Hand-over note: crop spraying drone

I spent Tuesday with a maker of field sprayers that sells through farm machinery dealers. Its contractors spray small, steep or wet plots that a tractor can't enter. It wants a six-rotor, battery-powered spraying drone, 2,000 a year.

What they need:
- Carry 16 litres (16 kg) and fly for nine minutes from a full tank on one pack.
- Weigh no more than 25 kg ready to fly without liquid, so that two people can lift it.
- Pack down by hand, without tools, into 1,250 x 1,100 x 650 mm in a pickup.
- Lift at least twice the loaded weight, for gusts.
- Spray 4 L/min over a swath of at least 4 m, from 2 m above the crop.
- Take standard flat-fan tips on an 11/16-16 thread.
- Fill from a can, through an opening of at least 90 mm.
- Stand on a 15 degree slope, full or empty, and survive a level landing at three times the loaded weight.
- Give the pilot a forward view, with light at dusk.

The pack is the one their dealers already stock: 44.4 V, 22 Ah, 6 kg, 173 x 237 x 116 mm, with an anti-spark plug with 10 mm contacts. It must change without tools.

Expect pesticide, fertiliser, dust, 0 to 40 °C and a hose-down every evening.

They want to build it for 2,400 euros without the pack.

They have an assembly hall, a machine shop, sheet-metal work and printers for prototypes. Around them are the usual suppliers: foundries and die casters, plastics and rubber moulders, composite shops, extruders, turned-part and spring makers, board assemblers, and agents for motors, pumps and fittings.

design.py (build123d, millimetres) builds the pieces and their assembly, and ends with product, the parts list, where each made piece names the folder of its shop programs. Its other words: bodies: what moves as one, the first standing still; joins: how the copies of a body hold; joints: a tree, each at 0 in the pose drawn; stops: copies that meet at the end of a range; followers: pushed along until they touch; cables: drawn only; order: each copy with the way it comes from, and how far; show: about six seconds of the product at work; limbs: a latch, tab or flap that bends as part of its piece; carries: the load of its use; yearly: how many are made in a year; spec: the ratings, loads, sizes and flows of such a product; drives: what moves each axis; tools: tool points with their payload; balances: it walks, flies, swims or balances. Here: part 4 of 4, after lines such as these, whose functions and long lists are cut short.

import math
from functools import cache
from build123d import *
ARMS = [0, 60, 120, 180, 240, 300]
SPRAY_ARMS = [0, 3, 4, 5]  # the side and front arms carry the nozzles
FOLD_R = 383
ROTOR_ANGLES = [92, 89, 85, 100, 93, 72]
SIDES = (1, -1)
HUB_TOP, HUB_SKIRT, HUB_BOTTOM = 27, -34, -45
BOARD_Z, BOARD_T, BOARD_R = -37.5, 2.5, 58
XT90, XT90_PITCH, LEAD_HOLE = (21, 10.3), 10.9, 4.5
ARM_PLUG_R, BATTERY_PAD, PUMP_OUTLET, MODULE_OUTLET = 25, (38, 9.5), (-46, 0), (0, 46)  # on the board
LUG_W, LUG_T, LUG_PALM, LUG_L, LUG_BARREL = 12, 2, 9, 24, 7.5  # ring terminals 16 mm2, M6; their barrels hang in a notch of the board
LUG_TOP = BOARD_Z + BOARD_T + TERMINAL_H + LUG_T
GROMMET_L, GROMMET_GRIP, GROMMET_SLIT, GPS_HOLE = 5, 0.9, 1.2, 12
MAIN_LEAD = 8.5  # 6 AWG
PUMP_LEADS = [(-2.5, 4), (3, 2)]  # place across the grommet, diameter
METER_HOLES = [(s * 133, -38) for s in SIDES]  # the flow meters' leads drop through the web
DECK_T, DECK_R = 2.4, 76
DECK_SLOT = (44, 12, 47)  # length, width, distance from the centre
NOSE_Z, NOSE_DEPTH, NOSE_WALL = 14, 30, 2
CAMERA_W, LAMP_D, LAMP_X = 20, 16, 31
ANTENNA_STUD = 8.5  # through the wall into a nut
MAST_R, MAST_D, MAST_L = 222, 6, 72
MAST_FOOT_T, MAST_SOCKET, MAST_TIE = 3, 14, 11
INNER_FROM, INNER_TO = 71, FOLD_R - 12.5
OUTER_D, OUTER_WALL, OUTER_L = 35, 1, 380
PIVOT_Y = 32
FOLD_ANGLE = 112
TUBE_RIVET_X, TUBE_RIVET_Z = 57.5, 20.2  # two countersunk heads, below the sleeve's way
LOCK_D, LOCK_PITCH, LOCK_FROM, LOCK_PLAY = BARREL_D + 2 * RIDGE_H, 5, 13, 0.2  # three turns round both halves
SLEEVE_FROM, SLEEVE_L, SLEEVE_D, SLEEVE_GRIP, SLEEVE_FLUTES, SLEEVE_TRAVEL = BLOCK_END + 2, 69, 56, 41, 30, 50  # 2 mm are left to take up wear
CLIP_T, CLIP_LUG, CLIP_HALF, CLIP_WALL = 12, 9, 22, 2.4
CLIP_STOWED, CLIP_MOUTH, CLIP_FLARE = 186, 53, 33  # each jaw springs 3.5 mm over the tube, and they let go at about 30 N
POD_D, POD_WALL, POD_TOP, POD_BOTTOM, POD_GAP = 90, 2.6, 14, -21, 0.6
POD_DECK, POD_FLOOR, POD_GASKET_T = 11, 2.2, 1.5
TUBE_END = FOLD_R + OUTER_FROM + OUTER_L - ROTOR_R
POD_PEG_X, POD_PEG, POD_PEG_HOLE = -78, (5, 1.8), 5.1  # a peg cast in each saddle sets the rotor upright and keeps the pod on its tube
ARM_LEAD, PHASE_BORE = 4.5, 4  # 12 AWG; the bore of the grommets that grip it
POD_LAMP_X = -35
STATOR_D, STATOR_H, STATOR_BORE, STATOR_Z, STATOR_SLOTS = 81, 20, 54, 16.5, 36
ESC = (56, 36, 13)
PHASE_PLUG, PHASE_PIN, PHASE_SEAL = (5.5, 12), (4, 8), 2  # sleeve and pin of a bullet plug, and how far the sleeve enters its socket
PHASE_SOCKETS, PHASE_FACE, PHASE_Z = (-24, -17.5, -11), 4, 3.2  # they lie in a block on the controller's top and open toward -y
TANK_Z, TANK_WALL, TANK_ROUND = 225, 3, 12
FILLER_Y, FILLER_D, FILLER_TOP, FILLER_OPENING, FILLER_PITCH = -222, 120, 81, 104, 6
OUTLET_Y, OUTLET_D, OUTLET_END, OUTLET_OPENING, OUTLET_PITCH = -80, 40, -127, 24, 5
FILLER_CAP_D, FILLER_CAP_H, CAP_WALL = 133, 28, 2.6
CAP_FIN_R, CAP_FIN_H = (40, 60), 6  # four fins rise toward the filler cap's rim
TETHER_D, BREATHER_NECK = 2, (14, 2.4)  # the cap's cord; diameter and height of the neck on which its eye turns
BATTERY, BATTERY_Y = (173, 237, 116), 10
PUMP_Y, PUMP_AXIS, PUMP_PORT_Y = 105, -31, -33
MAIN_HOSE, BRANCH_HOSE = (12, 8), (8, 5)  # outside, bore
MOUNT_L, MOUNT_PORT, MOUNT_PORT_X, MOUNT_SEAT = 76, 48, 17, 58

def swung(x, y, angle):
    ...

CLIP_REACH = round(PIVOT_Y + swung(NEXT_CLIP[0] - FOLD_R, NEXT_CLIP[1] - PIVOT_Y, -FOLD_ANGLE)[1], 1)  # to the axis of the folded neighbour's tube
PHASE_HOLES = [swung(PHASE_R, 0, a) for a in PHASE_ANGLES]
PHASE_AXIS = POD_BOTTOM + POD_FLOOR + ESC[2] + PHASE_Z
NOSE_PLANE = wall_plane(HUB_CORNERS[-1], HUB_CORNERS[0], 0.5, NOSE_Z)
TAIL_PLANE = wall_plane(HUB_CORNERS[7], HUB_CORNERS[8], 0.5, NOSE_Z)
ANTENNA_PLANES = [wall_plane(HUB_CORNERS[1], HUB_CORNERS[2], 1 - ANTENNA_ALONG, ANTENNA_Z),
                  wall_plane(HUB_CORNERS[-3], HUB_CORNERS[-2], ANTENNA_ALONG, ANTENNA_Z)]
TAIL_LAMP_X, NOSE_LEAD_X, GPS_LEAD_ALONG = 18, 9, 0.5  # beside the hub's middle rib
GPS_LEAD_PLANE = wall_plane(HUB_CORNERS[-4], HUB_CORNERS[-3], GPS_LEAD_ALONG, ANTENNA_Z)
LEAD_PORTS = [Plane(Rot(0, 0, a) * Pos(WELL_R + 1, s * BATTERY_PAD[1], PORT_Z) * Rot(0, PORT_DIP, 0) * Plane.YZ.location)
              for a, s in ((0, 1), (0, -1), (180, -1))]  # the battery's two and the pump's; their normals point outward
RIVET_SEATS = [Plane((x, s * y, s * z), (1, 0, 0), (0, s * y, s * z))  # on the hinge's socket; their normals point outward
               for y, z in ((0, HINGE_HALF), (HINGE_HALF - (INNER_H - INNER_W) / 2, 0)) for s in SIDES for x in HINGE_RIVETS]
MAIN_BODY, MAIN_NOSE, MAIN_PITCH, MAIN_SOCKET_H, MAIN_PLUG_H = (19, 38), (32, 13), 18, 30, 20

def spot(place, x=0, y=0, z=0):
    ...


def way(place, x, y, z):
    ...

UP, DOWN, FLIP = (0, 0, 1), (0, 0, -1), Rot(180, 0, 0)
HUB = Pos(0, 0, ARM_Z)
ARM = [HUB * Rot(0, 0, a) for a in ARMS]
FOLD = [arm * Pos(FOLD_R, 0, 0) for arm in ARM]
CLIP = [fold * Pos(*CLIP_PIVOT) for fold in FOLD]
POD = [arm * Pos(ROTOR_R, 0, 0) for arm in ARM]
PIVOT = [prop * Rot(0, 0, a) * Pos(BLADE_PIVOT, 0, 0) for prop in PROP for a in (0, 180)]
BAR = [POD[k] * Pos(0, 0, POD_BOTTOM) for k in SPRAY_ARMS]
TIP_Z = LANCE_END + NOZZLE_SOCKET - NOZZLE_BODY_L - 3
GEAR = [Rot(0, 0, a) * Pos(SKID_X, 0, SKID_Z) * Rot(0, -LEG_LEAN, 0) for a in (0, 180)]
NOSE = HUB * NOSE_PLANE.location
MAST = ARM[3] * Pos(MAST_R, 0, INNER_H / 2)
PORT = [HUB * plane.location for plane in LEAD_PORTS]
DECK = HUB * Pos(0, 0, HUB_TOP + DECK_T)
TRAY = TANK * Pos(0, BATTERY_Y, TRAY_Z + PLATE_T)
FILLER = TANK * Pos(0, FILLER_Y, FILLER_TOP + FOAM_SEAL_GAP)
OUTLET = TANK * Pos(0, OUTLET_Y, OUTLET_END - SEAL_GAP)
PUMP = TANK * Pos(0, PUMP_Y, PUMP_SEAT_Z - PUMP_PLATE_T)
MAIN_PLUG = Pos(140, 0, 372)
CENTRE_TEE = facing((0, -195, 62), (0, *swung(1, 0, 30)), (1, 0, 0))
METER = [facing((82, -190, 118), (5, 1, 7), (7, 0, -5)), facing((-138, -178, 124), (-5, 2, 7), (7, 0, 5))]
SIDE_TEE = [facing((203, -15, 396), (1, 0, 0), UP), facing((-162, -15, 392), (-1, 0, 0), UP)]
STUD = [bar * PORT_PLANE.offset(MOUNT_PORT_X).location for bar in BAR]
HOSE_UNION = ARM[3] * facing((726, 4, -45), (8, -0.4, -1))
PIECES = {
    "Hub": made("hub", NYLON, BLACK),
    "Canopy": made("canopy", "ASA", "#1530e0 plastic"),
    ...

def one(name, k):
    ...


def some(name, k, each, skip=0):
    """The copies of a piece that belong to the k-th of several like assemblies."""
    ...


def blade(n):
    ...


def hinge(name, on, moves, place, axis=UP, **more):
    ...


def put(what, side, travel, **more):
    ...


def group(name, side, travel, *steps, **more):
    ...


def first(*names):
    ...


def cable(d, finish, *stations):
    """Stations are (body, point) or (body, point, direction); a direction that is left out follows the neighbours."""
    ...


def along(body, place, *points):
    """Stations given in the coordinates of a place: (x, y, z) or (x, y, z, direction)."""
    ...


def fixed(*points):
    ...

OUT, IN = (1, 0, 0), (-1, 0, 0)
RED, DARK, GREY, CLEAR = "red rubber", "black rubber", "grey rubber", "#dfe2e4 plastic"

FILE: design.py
LOCK_TURNS = 360 * SLEEVE_TRAVEL / LOCK_PITCH
CLIP_RANGE, BLADE_RANGE, BLADE_STOWED = (-9.5, 174), 104.3, 94
CLIP_HOLDING = 270 + FOLD_ANGLE - ARMS[1] - CLIP_STOWED  # square to the folded neighbour
SIX = range(1, 7)
SPIN = {f"rotor {n}": 1 if n % 2 else -1 for n in SIX}
PARKED = {f"rotor {n}": 90 - ROTOR_ANGLES[n - 1] for n in SIX}
UNLOCKED = {**{f"blade {n}{letter}": s * BLADE_STOWED for n in SIX for letter, s in zip("ab", SIDES)}, **{f"lock {n}": LOCK_TURNS for n in SIX}}
bodies = {"frame": [], "filler cap": ["Filler cap-1", "Filler seal-1", "Breather-1"], "pump rotor": ["Pump rotor-1"]}
joints, stops, limbs, followers, drives, cables = [], [], [], [], [], []

joins = [
    *([one("Canopy insert", k), "Hub-1", "press"] for k in range(6)),  # knurled inserts, pressed in hot
    *([one("Insert M4", k), "Hub-1" if k < 16 else "Tank-1", "press"] for k in range(25)),
    *([name, "Deck-1", "glue"] for name in ("Flight controller-1", "Power module-1", "Radio receiver-1")),  # on damping tape
    *([name, "Nose housing-1", "glue"] for name in ("Camera-1", "Nose lamp-1", "Nose lamp-2")),
    *([name, "Hub-1", "glue"] for name in ("Status lamp-1", "Canopy gasket-1")),
    *([name, "Hub-1", "press"] for name in (*some("Battery grommet", 0, 2), "Pump grommet-1", *some("Arm limiter", 0, 12))),
    *([terminal, "Power board-1", "press"] for terminal in some("Power terminal", 0, 2)),
    *([grommet, "Hub-1", "snap"] for grommet in some("Wall grommet", 0, 3)), ["Mast-1", "Mast foot-1", "glue"], ["Satellite antenna-1", "Mast-1", "glue"],
    ["Mast tie-1", "Inner tube-4", "tie"], ["Mast tie-1", "Mast foot-1", "tie"],
    ["Filler neck-1", "Tank-1", "weld"], ["Outlet neck-1", "Tank-1", "weld"], ["Tank vent-1", "Tank-1", "snap"],
    ["Filler seal-1", "Filler cap-1", "press"], ["Breather-1", "Filler cap-1", "snap"],
    ["Outlet seal-1", "Outlet cap-1", "press"], ["Sump strainer-1", "Outlet seal-1", "press"],
    *([pad, "Battery plate-1", "glue"] for pad in some("Battery pad", 0, 2)),
    *([stud, "Pump plate-1", "press"] for stud in some("Pump stud", 0, 4)),
    *([strap, held, "tie"] for strap in some("Battery strap", 0, 2) for held in ("Battery-1", "Battery plate-1")),
    ["Battery plug-1", "Main socket-1", "press"],  # this plug and the arms' hold by their sprung contacts and pull out by hand
    *([tie, held, "tie"] for tie, *pair in (("Hose tie-1", "Leg-2", "Right riser-1"), ("Hose tie-2", "Leg-3", "Left riser-1")) for held in pair),
    # The release collars come captive in their fittings, and slide there
    *([one(collar, k * ports + n), one(fitting, k), "press"] for collar, fitting, count, ports in (
        ("Outlet collar", "Outlet elbow", 1, 1), ("Union collar", "Union elbow", 2, 2), ("Centre inlet collar", "Centre tee", 1, 1),
        ("Centre collar", "Centre tee", 1, 2), ("Side collar", "Side tee", 2, 3)) for k in range(count) for n in range(ports)),
    *([one("Pump clamp", k), one("Pump hose", k), "crimp"] for k in range(2)),
    *([one("Meter clamp", k), hose, "crimp"] for k, hose in enumerate(("Right meter hose-1", "Right riser-1", "Left meter hose-1", "Left riser-1"))),
    # Hoses are held by the toothed collets and O-rings of the fittings, and by clamped barbs on pump and meters
    *([hose, end, "press"] for hose, *ends in (
        ("Suction hose-1", "Outlet elbow-1", "Union elbow-1"), ("Pump hose-1", "Union elbow-1", "Pump-1"), ("Pump hose-2", "Union elbow-2", "Pump-1"),
        ("Delivery hose-1", "Union elbow-2", "Centre tee-1"), ("Right meter hose-1", "Centre tee-1", "Flow meter-1"),
        ("Left meter hose-1", "Centre tee-1", "Flow meter-2"), ("Right riser-1", "Flow meter-1", "Side tee-1"),
        ("Left riser-1", "Flow meter-2", "Side tee-2"), ("Tail hose-1", "Nozzle stud-2", "Hose union-1")) for end in ends)]

# The battery's lugs and the pump's plugs pass the well's bare holes; the slit grommets follow
order = [first("Hub-1"), put(some("Canopy insert", 0, 6), UP, 10), put(some("Insert M4", 0, 16), DOWN, 12),
         put(some("Arm limiter", 0, 12)[::2], DOWN, 25), put(some("Arm limiter", 0, 12)[1::2], UP, 10),
         *group("board", UP, 70, first("Power board-1"), put(some("Arm socket", 0, 6), UP, 10), put(some("Power terminal", 0, 2), UP, 10)),
         put(some("Tapping screw", 0, 4), UP, 70), *(put(some(name, 0, 2), UP, 70) for name in ("Battery lug", "Terminal washer", "Terminal nut")),
         {"put": some("Battery grommet", 0, 2), "path": [list(LEAD_PORTS[0].z_dir * GROMMET_L), [0, 0, -20]]}]

for k, (arm, fold, pod) in enumerate(zip(ARM, FOLD, POD)):
    n, out = k + 1, way(arm, *OUT)
    folding, turning = f"arm {n}", f"rotor {n}"
    inner, outer, tube, top, base = (one(name, k) for name in ("Inner hinge", "Outer hinge", "Outer tube", "Pod top", "Pod base"))
    stator, magnets, shaft, cap, prop = (one(name, k) for name in ("Stator", "Magnet ring", "Rotor shaft", "Rotor cap", "Propeller hub"))
    sleeve, clip, ears = one("Lock sleeve", k), one("Stowage clip", k), some("Ear bush", k, 2)
    races, cones, washers = some("Bearing outer ring", k, 2), some("Bearing inner ring", k, 2), some("Blade washer", k, 4)
    rivets, sunk, grommets, bullets = some("Hinge rivet", k, 8), some("Tube rivet", k, 2), some("Phase grommet", k, 3), some("Phase plug", k, 3)

    bodies[folding] = [outer, tube, top, base, stator, *races, *some("Pod clamp screw", k, 4), *some("Pod screw", k, 3), *sunk, *grommets, *bullets,
                       *(one(name, k) for name in ("Pod gasket", "Motor controller", "Pod lamp", "Wave washer"))]
    bodies[f"sleeve {n}"], bodies[f"clip {n}"] = [sleeve], [clip]
    bodies[turning] = [magnets, shaft, cap, prop, one("Circlip", k), one("Clamp bar", k), *cones, *washers,
                       *some("Propeller screw", k, 4), *some("Blade spring", k, 2), *some("Blade bush", k, 2), *some("Blade screw", k, 2)]
    joints += [
        hinge(f"fold {n}", "frame", folding, fold * Pos(0, PIVOT_Y, 0), range=[0, FOLD_ANGLE],
              after={**PARKED, **UNLOCKED, f"fold {n % 6 + 1}": 60, f"clip {n % 6 + 1}": CLIP_HOLDING}),
        # The sleeve leaves its thread after four turns and slides the rest of the way
        {**hinge(f"lock {n}", folding, f"sleeve {n}", fold, out, range=[0, LOCK_TURNS], holds_by=[sleeve, inner]), "type": "screw", "pitch": LOCK_PITCH, "comes_out": True},
        hinge(f"clip {n}", "frame", f"clip {n}", CLIP[k], range=list(CLIP_RANGE), holds_by=[clip, inner]),
        hinge(turning, folding, turning, pod)]
    # The fold ends in the neighbour's clip, once that is swung out
    stops += [{"joint": f"fold {n}", "at": 0, "between": [outer, inner]},
              {"joint": f"fold {n}", "at": FOLD_ANGLE, "between": [tube, one("Stowage clip", n % 6)]}]
    # With the fan's air the winding bears 28 A for good, which lifts 7 kg; a loaded hover takes 2.5 N m
    drives.append({"joint": turning, "by": [stator, magnets], "rated": 2.7, "peak": 6, "speed": 3800 * 6})
    for s, level in zip(SIDES, ("upper", "lower")):  # the clip's jaws spread as the neighbour's tube snaps in
        name, (x, z) = f"{level} jaw {n}", swung((OUTER_D + CLIP_WALL) / 2, 0, 125)
        box = [list(corner) for corner in zip((CLIP_REACH + x, CLIP_REACH + 24), (-CLIP_T, CLIP_T), sorted((s * 8, s * 28)))]
        root = CLIP[k] * Rot(0, 0, CLIP_STOWED) * Pos(CLIP_REACH + x, 0, s * z)
        limbs.append({"name": name, "of": clip, "box": box, "at": list(root.position), "axis": list(way(root, 0, -s, 0)), "range": [0, 11]})
        followers.append({"joint": name, "between": [name, one("Outer tube", (k - 1) % 6)], "toward": -1})
    for m, letter in enumerate("ab"):
        name = f"blade {n}{letter}"
        bodies[name] = [blade(2 * k + m)]
        joints.append(hinge(name, turning, name, PIVOT[2 * k + m], range=[-BLADE_RANGE, BLADE_RANGE], holds_by=[washers[2 * m + 1], blade(2 * k + m)]))
        stops += [{"joint": name, "at": s * BLADE_RANGE, "between": [blade(2 * k + m), prop]} for s in SIDES]
    joins += [[one("Arm socket", k), "Power board-1", "solder"], [one("Arm plug", k), one("Arm socket", k), "press"],
              [one("Inner tube", k), inner, "glue"], [tube, outer, "glue"],  # a gap-filling acrylic takes up the tubes' scatter; they are riveted once it has cured
              [one("Root collar", k), one("Inner tube", k), "press"], *([bullet, one("Motor controller", k), "press"] for bullet in bullets),
              [top, tube, "clamp"], [base, tube, "clamp"], [one("Motor controller", k), base, "glue"], [one("Pod lamp", k), base, "glue"],
              [stator, top, "glue"], [magnets, cap, "glue"], [shaft, cap, "press"], [one("Circlip", k), shaft, "snap"],
              *([grommet, top, "snap"] for grommet in grommets), [races[0], top, "press"], [cones[1], shaft, "press"], *([bush, inner, "press"] for bush in ears),
              *([bush, prop, "press"] for bush in some("Blade bush", k, 2))]

    build_motor, lower_motor = group(
        f"motor {n}", UP, 30, first(top), put(stator, UP, 25),
        put(grommets, DOWN, 10),  # the stator's plugs have passed the bare holes, and the grommets are drawn over them
        put([races[0], cones[0]], DOWN, 20), put(one("Wave washer", k), UP, 15),  # the bell is balanced with putty between its vanes before it goes in
        *group(f"bell {n}", UP, 45, first(cap), put(magnets, DOWN, 15), put(shaft, UP, 50), put([races[1], cones[1]], DOWN, 35)),
        put(one("Circlip", k), DOWN, 10))
    order += [
        *group(f"inner arm {n}", out, 110, first(one("Inner tube", k)), put(inner, out, 70), put(ears[0], UP, 10), put(ears[1], DOWN, 10),
               *(put(rivets[m:m + 2], way(arm, *RIVET_SEATS[m].z_dir), 12) for m in range(0, 8, 2)), put(one("Root collar", k), way(arm, *IN), 110),
               put(one("Arm spacer", 2 * k), UP, 50), put(one("Arm spacer", 2 * k + 1), DOWN, 50)),
        put(one("Arm washer", 2 * k), UP, 15), put(some("Arm bolt", k, 2), UP, 65), put(one("Arm washer", 2 * k + 1), DOWN, 30),
        put(some("Nut M4", k, 2), DOWN, 30),
        *group(f"outer arm {n}", out, 70, first(outer), put(tube, out, 80), put(sunk[0], UP, 12), put(sunk[1], DOWN, 12)),
        put(one("Pivot bolt", k), UP, 70), put(one("Nut M5", k), DOWN, 15),
        {"put": [sleeve], "path": [list(Vector(out) * 20), list(Vector(out) * OUTER_L)], "lead": LOCK_PITCH, "at": list(fold.position)},
        put(clip, way(arm, 0, -1, 0), 30), put(one("Clip bolt", k), UP, 55), put(one("Nut M4", 12 + k), DOWN, 12),
        *group(f"pod base {n}", DOWN, 30, first(base), put(one("Motor controller", k), UP, 25), put(one("Pod lamp", k), DOWN, 10)),
        put(one("Arm plug", k), UP, 60),  # drawn through both tubes on the controller's leads, to one side of the spacers
        put(one("Pod gasket", k), UP, 25), build_motor,
        put(bullets, way(arm, 0, -1, 0), 12), lower_motor,  # plugged in while the motor is held 60 mm up, on the loops of its leads
        put(some("Pod clamp screw", k, 4), UP, 20), put(some("Pod screw", k, 3), DOWN, 30),
        *group(f"propeller {n}", UP, 20, first(prop), put(some("Blade bush", k, 2), DOWN, 20), put(washers[::2], UP, 15),
               put([blade(2 * k), blade(2 * k + 1)], UP, 20), put(washers[1::2], UP, 10), put(some("Blade spring", k, 2), UP, 10),
               put(one("Clamp bar", k), UP, 10), put(some("Blade screw", k, 2), UP, 15)),
        put(some("Propeller screw", k, 4), UP, 25)]

for k in range(2):  # each side of the landing gear is built flat and screwed under the hub; only then are its clamps tightened
    up, fore, aft, out = way(GEAR[k], *UP), way(GEAR[k], 0, 1, 0), way(GEAR[k], 0, -1, 0), way(GEAR[k], *OUT)
    skid, brace, legs, low, high = one("Skid", k), one("Brace", k), some("Leg", k, 2), some("Tee", k, 2), some("Tee", k, 2, 4)
    foam, plugs, brackets = some("Skid sleeve", k, 2), some("Skid plug", k, 2), some("Tank bracket", k, 2)
    for m in range(2):
        joins += [[low[m], skid, "clamp"], [low[m], legs[m], "clamp"], [high[m], legs[m], "clamp"], [high[m], brace, "clamp"],
                  [brackets[m], legs[m], "clamp"], [foam[m], skid, "press"], [plugs[m], skid, "press"]]
    order += group(
        f"gear {k + 1}", DOWN, 30, first(skid), put(low[0], fore, 200), put(low[1], aft, 200), put(legs, up, 35),
        *group(f"brace {k + 1}", up, 290, first(brace), put(high[0], fore, 35), put(high[1], aft, 35)),
        put(brackets, up, 220), put(some("Leg socket", k, 2), up, 60), put(some("Leg bolt", k, 2), out, 40), put(some("Nut M4", k, 2, 18), way(GEAR[k], *IN), 12),
        put(some("Clamp screw", k, 4) + some("Clamp screw", k, 4, 8), out, 20), put(some("Nut M3", k, 4) + some("Nut M3", k, 4, 8), way(GEAR[k], *IN), 10),
        put(some("Clamp screw", k, 2, 16), fore, 20), put(some("Nut M3", k, 2, 16), aft, 10),
        *(put(one("Bracket bolt", 2 * k + m), side, 40) for m, side in enumerate((fore, aft))),
        *(put(one("Nut M3", 20 + 2 * k + m), side, 10) for m, side in enumerate((aft, fore))),
        put(foam[0], fore, 160), put(foam[1], aft, 160), put(plugs[0], fore, 15), put(plugs[1], aft, 15))
    order += [put(some("Leg socket screw", k, 8), DOWN, 14),
              *({"put": [nut], "path": [list(Vector(up) * 30), list(Vector(side) * 300)]} for nut, side in zip(some("Nut M5", k, 2, 6), (fore, aft)))]

order += [
    *group("tank", DOWN, 330, first("Tank-1"), put("Filler neck-1", UP, 10), put("Outlet neck-1", DOWN, 10), put("Tank vent-1", UP, 12),
           put(some("Insert M4", 0, 5, 16), UP, 12), put(some("Insert M4", 0, 4, 21), DOWN, 12),
           put("Battery plate-1", UP, 30), put(some("Plate screw", 0, 5), UP, 12), put(some("Battery pad", 0, 2), UP, 10),
           *group("pump plate", DOWN, 10, first("Pump plate-1"), put(some("Pump stud", 0, 4), UP, 22)), put(some("Plate screw", 0, 4, 5), DOWN, 12),
           put(["Pump-1", "Pump rotor-1"], DOWN, 20), put(some("Pump washer", 0, 4), DOWN, 10), put(some("Nut M4", 0, 4, 22), DOWN, 14),
           *group("outlet", DOWN, 45, first("Outlet cap-1"), put("Outlet seal-1", UP, 20), put("Sump strainer-1", UP, 20), lead=OUTLET_PITCH, at=list(OUTLET.position)),
           put(["Outlet elbow-1", "Outlet collar-1"], DOWN, 12)),
    put(some("Tank spacer", 0, 4), DOWN, 40), put(some("Tank washer", 0, 4), DOWN, 20), put(some("Tank bolt", 0, 4), DOWN, 50), put("Main socket-1", OUT, 150),
    put("Pump hose-1", OUT, 25), put("Pump hose-2", IN, 25), put("Pump clamp-1", OUT, 52), put("Pump clamp-2", IN, 52),
    put(["Union elbow-1", *some("Union collar", 0, 2)], OUT, 25), put(["Union elbow-2", *some("Union collar", 1, 2)], IN, 25),
    *({"put": [hose], "in_place": "threaded"} for hose in ("Suction hose-1", "Delivery hose-1")),
    put(["Centre tee-1", "Centre inlet collar-1", *some("Centre collar", 0, 2)], way(CENTRE_TEE, *DOWN), 25)]
for k, name in enumerate(("Right", "Left")):
    order += [{"put": [f"{name} meter hose-1"], "in_place": "threaded"}, put(one("Meter clamp", 2 * k), way(METER[k], *UP), 8),
              put(one("Flow meter", k), way(METER[k], *UP), 15), put(one("Meter clamp", 2 * k + 1), way(METER[k], *UP), 15),
              {"put": [f"{name} riser-1"], "in_place": "threaded"}, put([one("Side tee", k), *some("Side collar", k, 3)], UP, 18),
              {"put": [one("Hose tie", k)], "in_place": "tied"}]

for m, k in enumerate(SPRAY_ARMS):
    mount, lance, body = (one(name, m) for name in ("Nozzle mount", "Nozzle lance", "Nozzle body"))
    stud = [one("Nozzle stud", m), one("Nozzle collar", m)]
    bodies[f"arm {k + 1}"] += [mount, lance, body, *stud, *some("Nozzle screw", m, 2), *(one(name, m) for name in ("Strainer", "Fan tip", "Nozzle cap"))]
    joins += [[lance, mount, "glue"], [lance, body, "glue"]]
    order += [*group(f"nozzle bar {m + 1}", DOWN, 15, first(mount), put(stud, way(ARM[k], *IN), 10), put(lance, DOWN, 25), put(body, DOWN, 15),
                     put(one("Strainer", m), DOWN, 20), put(one("Fan tip", m), DOWN, 10), put(one("Nozzle cap", m), DOWN, 25)),
              put(some("Nozzle screw", m, 2), DOWN, 12)]

bodies["arm 4"] += ["Tail hose-1", "Hose union-1"]
order += [
    {"put": ["Tail hose-1"], "in_place": "threaded"}, put("Hose union-1", way(HOSE_UNION, *DOWN), 18),
    {"put": ["Pump grommet-1"], "path": [list(LEAD_PORTS[2].z_dir * -GROMMET_L), [0, 0, 70]]},
    put("Wall grommet-1", GPS_LEAD_PLANE.z_dir, 8), put(some("Wall grommet", 0, 2, 1), UP, 30),
    put("Deck-1", UP, 15), put(some("Tapping screw", 1, 4), UP, 15), put(["Flight controller-1", "Power module-1", "Radio receiver-1"], UP, 15),
    *group("nose", NOSE_PLANE.z_dir, 15, first("Nose housing-1"), put(["Camera-1", "Nose lamp-1", "Nose lamp-2"], -NOSE_PLANE.z_dir, 35)),
    put(some("Tapping screw", 0, 2, 8), NOSE_PLANE.z_dir, 40), put("Status lamp-1", TAIL_PLANE.z_dir, 10),
    *(put(one("Rod antenna", k), plane.z_dir, 10) for k, plane in enumerate(ANTENNA_PLANES)),
    *({"put": [one("Antenna nut", k)], "path": [list(plane.z_dir * -6), [0, 0, 30]]} for k, plane in enumerate(ANTENNA_PLANES)),
    *group("mast", UP, 10, first("Mast foot-1"), put("Mast-1", UP, 20), put("Satellite antenna-1", UP, 12)), {"put": ["Mast tie-1"], "in_place": "tied"},
    put("Canopy gasket-1", UP, 25), put("Canopy-1", UP, 40), put(some("Canopy washer", 0, 6), UP, 20), put(some("Canopy screw", 0, 6), UP, 20),
    *group("filler cap", UP, 30, first("Filler cap-1"), put("Filler seal-1", DOWN, 30), put("Breather-1", UP, 10),
           lead=FILLER_PITCH, at=list(FILLER.position)),
    {"put": ["Battery-1"], "path": [[0, 0, 2.5], [0, 320, 0]]}, {"put": some("Battery strap", 0, 2), "in_place": "tied"},
    {"put": ["Battery plug-1"], "path": [[0, 0, -14], [0, 22, 0], [200, 0, 0]]}]

# The filler cap leaves its thread after three turns and is lifted off
joints += [{**hinge("filler", "frame", "filler cap", FILLER, range=[0, 1440]), "type": "screw", "pitch": FILLER_PITCH, "comes_out": True},
           hinge("pump", "frame", "pump rotor", PUMP * Pos(0, 0, PUMP_AXIS), (0, 1, 0))]
drives.append({"joint": "pump", "by": ["Pump-1", "Pump rotor-1"], "rated": 0.15, "peak": 0.3, "speed": 3000 * 6})

# Supply rails and leads
#   44.4 V from the 12S battery, 105 A in hover and 375 A for seconds with all rotors at full thrust (2.4 times the take-off weight):
#     anti-spark plug, two 6 AWG silicone leads, lugs on the power board's press-fit terminals (25 pins each: 4 A a pin in hover, 15 A at most).
#     The battery's protection board opens on a short circuit.
#     Each motor controller (rated 80 A; 18 A in hover, 62 A at full thrust): XT90 on the board, two 12 AWG leads through the arm,
#     in a braided sleeve with the signal lead; three 12 AWG phase leads (26 A in hover, 63 A at most) from its stator, on bullet plugs.
#     Pump (1.4 A) and power module (0.6 A): fused XT30 outlets of the board.
#   5 V 3 A from the power module: flight controller, and through it satellite antenna, flow meters and status lamp.
#     Each pod lamp takes 5 V from its motor controller.
#   12 V 3 A from the power module: radio receiver, and through it camera and nose lamps.
#   Signals from the flight controller: a CAN lead to each motor controller (throttle out; current and temperature back), a throttle lead
#     to the pump. No brakes, encoders or stop button: disarming stops the motors, and the main plug isolates the machine.
ON_BOARD, ON_DECK = BOARD_Z + BOARD_T, HUB_TOP + DECK_T
for k, (arm, fold, pod) in enumerate(zip(ARM, FOLD, POD)):
    folding, esc_z = f"arm {k + 1}", POD_BOTTOM + POD_FLOOR + ESC[2] - 4

    def through_arm(y, z, end):
        """Two loose turns in the inner tube give the 45 mm that the fold takes."""
        coil = [(x, *swung(y, z, 90 * n), (11, *swung(-z, y, 90 * n)) if 0 < n < 8 else OUT) for n, x in enumerate((148, *range(180, 289, 18), 320))]
        return [*along("frame", arm, (INNER_FROM - 8, y, z, OUT), *coil), *along("frame", fold, (-20, y, z, OUT)),
                *along(folding, fold, (TUBE_RIVET_X, y * 0.8, z * 0.8, OUT)),
                *along(folding, pod, (POD_PEG_X, y * 0.8, z * 0.5, OUT), (TUBE_END, end, -2), (-ESC[0] / 2, end, esc_z))]

    s, x = 1 if 0 < ARMS[k] <= 180 else -1, (9, 3, -3, -9, -3, 3)[k]
    side = math.copysign(1, swung(x, s * DECK_SLOT[2], -ARMS[k])[1])  # the signal lead passes the spacers on this side, the plug's two leads on the other
    for pole, finish in zip(SIDES, (RED, DARK)):
        y, z, end = (6.5, 11, 4) if pole == side else (11.5, 5, 10)
        bend = [] if pole == side else [(ARM_PLUG_R + 14, pole * 7.5, z, (1, pole * 0.2, 0))]
        cables.append(cable(ARM_LEAD, finish, *along("frame", arm, (ARM_PLUG_R, pole * XT90_PITCH / 2, ON_BOARD + 26, UP), *bend),
                            *through_arm(-side * y, z, -side * end)))
    leave = along("frame", HUB, (x, s * 17, ON_DECK + 14, UP), (x, s * 32, ON_DECK + 27), (x, s * DECK_SLOT[2], ON_DECK + 3, DOWN))
    across = along("frame", arm, (30, side * 38, 19)) if k % 3 == 0 else []
    cables.append(cable(3, GREY, *leave, *across, *along("frame", arm, (46, side * 17, 0)), *through_arm(side * 9, -9, side * 5)))
    middle, tail = PHASE_SOCKETS[-1] + 3 * ARM_LEAD, PHASE_FACE + PHASE_SEAL - PHASE_PLUG[1]
    for (x, y), socket in zip(PHASE_HOLES, PHASE_SOCKETS):  # each phase lead lies in a half turn on the controller's top
        r = middle - socket
        loop = [(middle + swung(r, 0, a)[0], tail + swung(r, 0, a)[1], PHASE_AXIS, (*swung(0, 1, a), 0)) for a in range(180, 361, 45)]
        run = (Vector(x, y) - Vector(middle + r, tail + 12)).normalized()
        foot = Vector(x, y, PHASE_AXIS - 0.8) - run * 3 * ARM_LEAD
        cables.append(cable(ARM_LEAD, DARK, *along(folding, pod, (socket, tail, PHASE_AXIS, (0, -1, 0)), *loop[1:], (*foot, tuple(run)),
                                                   (x, y, POD_DECK - 0.8, UP), (x, y, STATOR_Z - 2.5, UP))))
    cables.append(cable(1.6, GREY, *along(folding, pod, (-ESC[0] / 2, 0, esc_z - 1, IN), (POD_LAMP_X, 0, POD_BOTTOM + POD_FLOOR + 1, DOWN))))


def through_port(port, x):
    """A lead's way through its grommet in the well's wall."""
    return along("frame", port, *((x, 0, s * GROMMET_L / 2, UP) for s in (-1, 1)))


def down_through_web(side):
    """A flow meter's lead, from over the ribs through its grommet and out under the hub."""
    x, y = METER_HOLES[side]
    return along("frame", HUB, (0.45 * x, y - 6, 48), (0.85 * x, y - 4, 39), (x, y, 12, DOWN), (x, y, HUB_SKIRT, DOWN))


def from_controller(x):
    """Out of the flight controller's front row of sockets, and down through the deck."""
    return along("frame", HUB, (x, -17, ON_DECK + 14, UP), (x, -32, ON_DECK + 25), (x * 0.8, -DECK_SLOT[2], ON_DECK + 2, DOWN))


for port, s, finish in zip(PORT, SIDES, (RED, DARK)):
    y = s * MAIN_PITCH / 2
    cables += [cable(MAIN_LEAD, finish, *along("frame", HUB, (BATTERY_PAD[0] + LUG_L, s * BATTERY_PAD[1], LUG_TOP - LUG_BARREL / 2, OUT)),
                     *along("frame", port, (0, 0, 10, UP)), *along("frame", HUB, (104, s * BATTERY_PAD[1], -37.5, (1, 0, -0.17))),
                     *along("frame", MAIN_PLUG, (0, y, MAIN_SOCKET_H, DOWN))),
               cable(MAIN_LEAD, finish, *along("frame", TRAY, (BATTERY[0] / 2, y - BATTERY_Y, 25, OUT), (114, y - BATTERY_Y, 25, OUT)),
                     *along("frame", MAIN_PLUG, (0, y, -MAIN_PLUG_H, UP)))]

to_pump = [(-146, 20, 350), (-180, 24, 255), (-176, 30, 200), (-120, 110, 142)]
cables += [
    cable(4, DARK, *along("frame", HUB, (*PUMP_OUTLET, ON_BOARD + 10, UP), (-36, -9, -11, (0.7, -0.7, 0)), (-30, -24, -14, (0, -1, -0.3)),
                          (-42, -36, -21, (-1, 0, -0.4)), (-54, -24, -28, (0, 1, -0.3)), (-54, -1, -31, (0, 1, 0))),
          *through_port(PORT[2], PUMP_LEADS[0][0]), *along("frame", HUB, (-104, 12, -41), (-128, 14, -58)),
          *fixed(*to_pump), *along("frame", PUMP, (-26, 44, PUMP_AXIS, OUT))),
    cable(2, GREY, *from_controller(-16), *along("frame", HUB, (-14, -50, 0), (-44, -42, -9), (-61, -20, -20), (-60, -1, -30, (0, 1, -0.3))),
          *through_port(PORT[2], PUMP_LEADS[1][0]), *along("frame", HUB, (-104, 6.5, -41), (-128, 8, -58)),
          *along("frame", Pos(-3, -4, -3), *to_pump), *along("frame", PUMP, (-26, 38, PUMP_AXIS, OUT))),
    cable(3, DARK, *along("frame", HUB, (19, -17, ON_DECK + 14, UP), (27, -28, ON_DECK + 25, (0.8, -0.6, 0))), *down_through_web(0),
          *fixed((154, -44, 392), (164, -92, 335), (180, -104, 245), (173, -134, 200), (136, -170, 158)), *along("frame", METER[0], (16, 0, 4, IN))),
    cable(3, DARK, *along("frame", HUB, (-21, -17, ON_DECK + 14, UP), (-29, -28, ON_DECK + 25, (-0.8, -0.6, 0))), *down_through_web(1),
          *fixed((-154, -46, 392), (-162, -92, 335), (-172, -108, 250), (-174, -140, 190), (-128, -184, 166)), *along("frame", METER[1], (15, 0, 7, IN))),
    cable(3, RED, *along("frame", HUB, (*MODULE_OUTLET, ON_BOARD + 10, UP), (-1, DECK_SLOT[2] + 6, 6), (10, DECK_SLOT[2] + 3.5, ON_DECK + 3, (1, 0, 2)), (34, 38, ON_DECK + 26), (55, 21, ON_DECK + 10, DOWN))),
    cable(3, GREY, *along("frame", DECK, (58, -21, 10, UP), (42, -19, 32), (25, -17, 14, DOWN))),
    cable(2, GREY, *along("frame", DECK, (51, -21, 10, UP), (36, -8, 30), (-36, 8, 30), (-50, 18, 9, DOWN))),
    cable(2, GREY, *along("frame", DECK, (-56, 18, 9, UP), (-41, 18, 30), (-25, 17, 14, DOWN))),
    cable(2, GREY, *along("frame", HUB * TAIL_PLANE.location, (TAIL_LAMP_X, 0, -6, DOWN)), *along("frame", HUB, (-18, 144, 28), (-18, 110, 38), (-17, 36, 54), (-17, 17, ON_DECK + 14, DOWN))),
    cable(3, DARK, *along("frame", MAST, (9, 0, MAST_FOOT_T + MAST_L, DOWN), (9, 5, 30), (2, 26, 0), (-20, 46, -16)),
          *along("frame", HUB * GPS_LEAD_PLANE.location, (0, 0, 8, DOWN), (0, 0, -7, DOWN)),
          *along("frame", HUB, (-131, -25, 31), (-70, -28, 50), (-38, -20, 58), (-26, -17, ON_DECK + 14, DOWN))),
    cable(2, DARK, *along("frame", NOSE, (NOSE_LEAD_X - 2, 0, NOSE_DEPTH - NOSE_WALL - 17, DOWN), (NOSE_LEAD_X, 0, -5, DOWN)),
          *along("frame", HUB, (9, -143, 29), (-4, -110, 37), (-50, -50, 40), (-55, -23.5, ON_DECK + 9, (0, 1, 0)))),
    *(cable(1.4, DARK, *along("frame", NOSE, (s * (LAMP_X - 3), 0, NOSE_DEPTH - NOSE_WALL - 14, DOWN), (s * 19, 0, 5), (s * 9.5, 0, 13))) for s in SIDES),
    *(cable(2, DARK, *along("frame", HUB * plane.location, (0, 0, -ANTENNA_STUD, DOWN), (0, 8, -18)), *along("frame", HUB, (s * 98, -86, 33), (s * 40 - 30, -62, 42), (-55 + s * 9, -23.5, ON_DECK + 6, (0, 1, 0))))
      for s, plane in zip(SIDES, ANTENNA_PLANES)),
    # The filler cap's tether: the cap turns in its eye, and its slack hangs in a bight behind the cap
    cable(TETHER_D, DARK, *along("filler cap", FILLER * Pos(0, 0, CAP_WALL + 1.8 + BREATHER_NECK[1] / 2), (0, 15, 0),
                                 *((*swung(BREATHER_NECK[0] / 2 + TETHER_D / 2 + 0.2, 0, a), 0, (*swung(0, 1, a), 0)) for a in range(150, 391, 60)), (0, 15, 0, (0, 1, 0))),
          *along("frame", FILLER, (0, 58, CAP_WALL + CAP_FIN_H + 1.4, (0, 1, 0)), (-1, 68, 2), (-10, 72, -10), (-24, 72, -22, DOWN), (-12, 71, -34, OUT), (12, 71, -34, OUT),
                 (24, 76, -22, UP), (10, 81, -10), (0, 92, -5, (0, 1, 0))), *along("frame", TRAY, (0, -127, 1.2, (0, 1, -0.3))))]

SAG = {0: [(300, -12, -130), (400, -10, -200), (543, -10, -263), (665, -10, -250), (740, -4, -180)],
       3: [(284, 10, -91), (466, 10, -69), (659, 8, -42)],
       4: [(250, -92, -36), (400, -24, -52), (590, 0, -36), (699, 0, -48)],
       5: [(255, 128, -36), (380, 42, -46), (480, 4, -74), (617, 0, -68), (715, 0, -60)]}  # of each arm's hose, along that arm
for k, tee, port in ((0, 0, UP), (3, 1, UP), (4, 1, OUT), (5, 0, OUT)):
    start = along("frame", SIDE_TEE[tee], *((*(Vector(port) * r), port) for r in (7, 22)))
    sag = [along("frame" if p[0] < FOLD_R else f"arm {k + 1}", ARM[k], p)[0] for p in SAG[k]]
    end = HOSE_UNION * FLIP if k == 3 else STUD[SPRAY_ARMS.index(k)]
    cables.append(cable(BRANCH_HOSE[0], CLEAR, *start, *sag, *along(f"arm {k + 1}", end, (0, 0, 24, DOWN), (0, 0, 4, DOWN))))

product = {
    "name": "Hexacopter crop sprayer, 16 L", "yearly": 2000, "pieces": PIECES, "bodies": bodies, "joins": joins, "joints": joints,
    "stops": stops, "limbs": limbs, "followers": followers, "drives": drives, "cables": cables, "order": order, "balances": True,
    "tools": [{"on": "Tank-1", "at": [0, -20, TANK_Z], "payload_kg": 16}],
    "carries": [{"on": ["Tank-1"], "newtons": 160}],
    "show": [
        {"light": True, "seconds": 0.3},
        {"move": {**{name: 1440 * s + PARKED[name] for name, s in SPIN.items()}, "pump": 1440}, "seconds": 3, "steady": True},
        {"move": {**UNLOCKED, **{f"clip {n}": CLIP_HOLDING for n in SIX}}, "seconds": 1.2},
        {"move": {f"fold {n}": FOLD_ANGLE for n in SIX}, "seconds": 1.8}],
    "spec": {"grams": 22000, "volts": 44.4, "watts": 4600, "run_hours": 0.15,
             "loads": [{"on": one("Pod top", 0), "newtons": 150, "way": list(UP)}, {"in": "Tank-1", "bar": 0.05}],  # the tank is vented
             "flows": [  # suction; then, at the pressure of the pump's bypass, the line to each side tee and a nozzle bar
                 {"of": "water", "bar": 0, "in": [0, FILLER_Y, TANK_Z + FILLER_TOP - 10], "out": list(spot(PUMP, 40, PUMP_PORT_Y, PUMP_AXIS)), "bore": 5},
                 *({"of": "water", "bar": 5, "in": list(spot(PUMP, -40, PUMP_PORT_Y, PUMP_AXIS)), "out": list(tee.position), "bore": 3} for tee in SIDE_TEE),
                 {"of": "water", "bar": 5, "in": list(spot(BAR[0], -MOUNT_PORT_X - 2, 0, -MOUNT_PORT)), "out": list(spot(BAR[0], z=TIP_Z - 2)), "bore": 1}]},
}
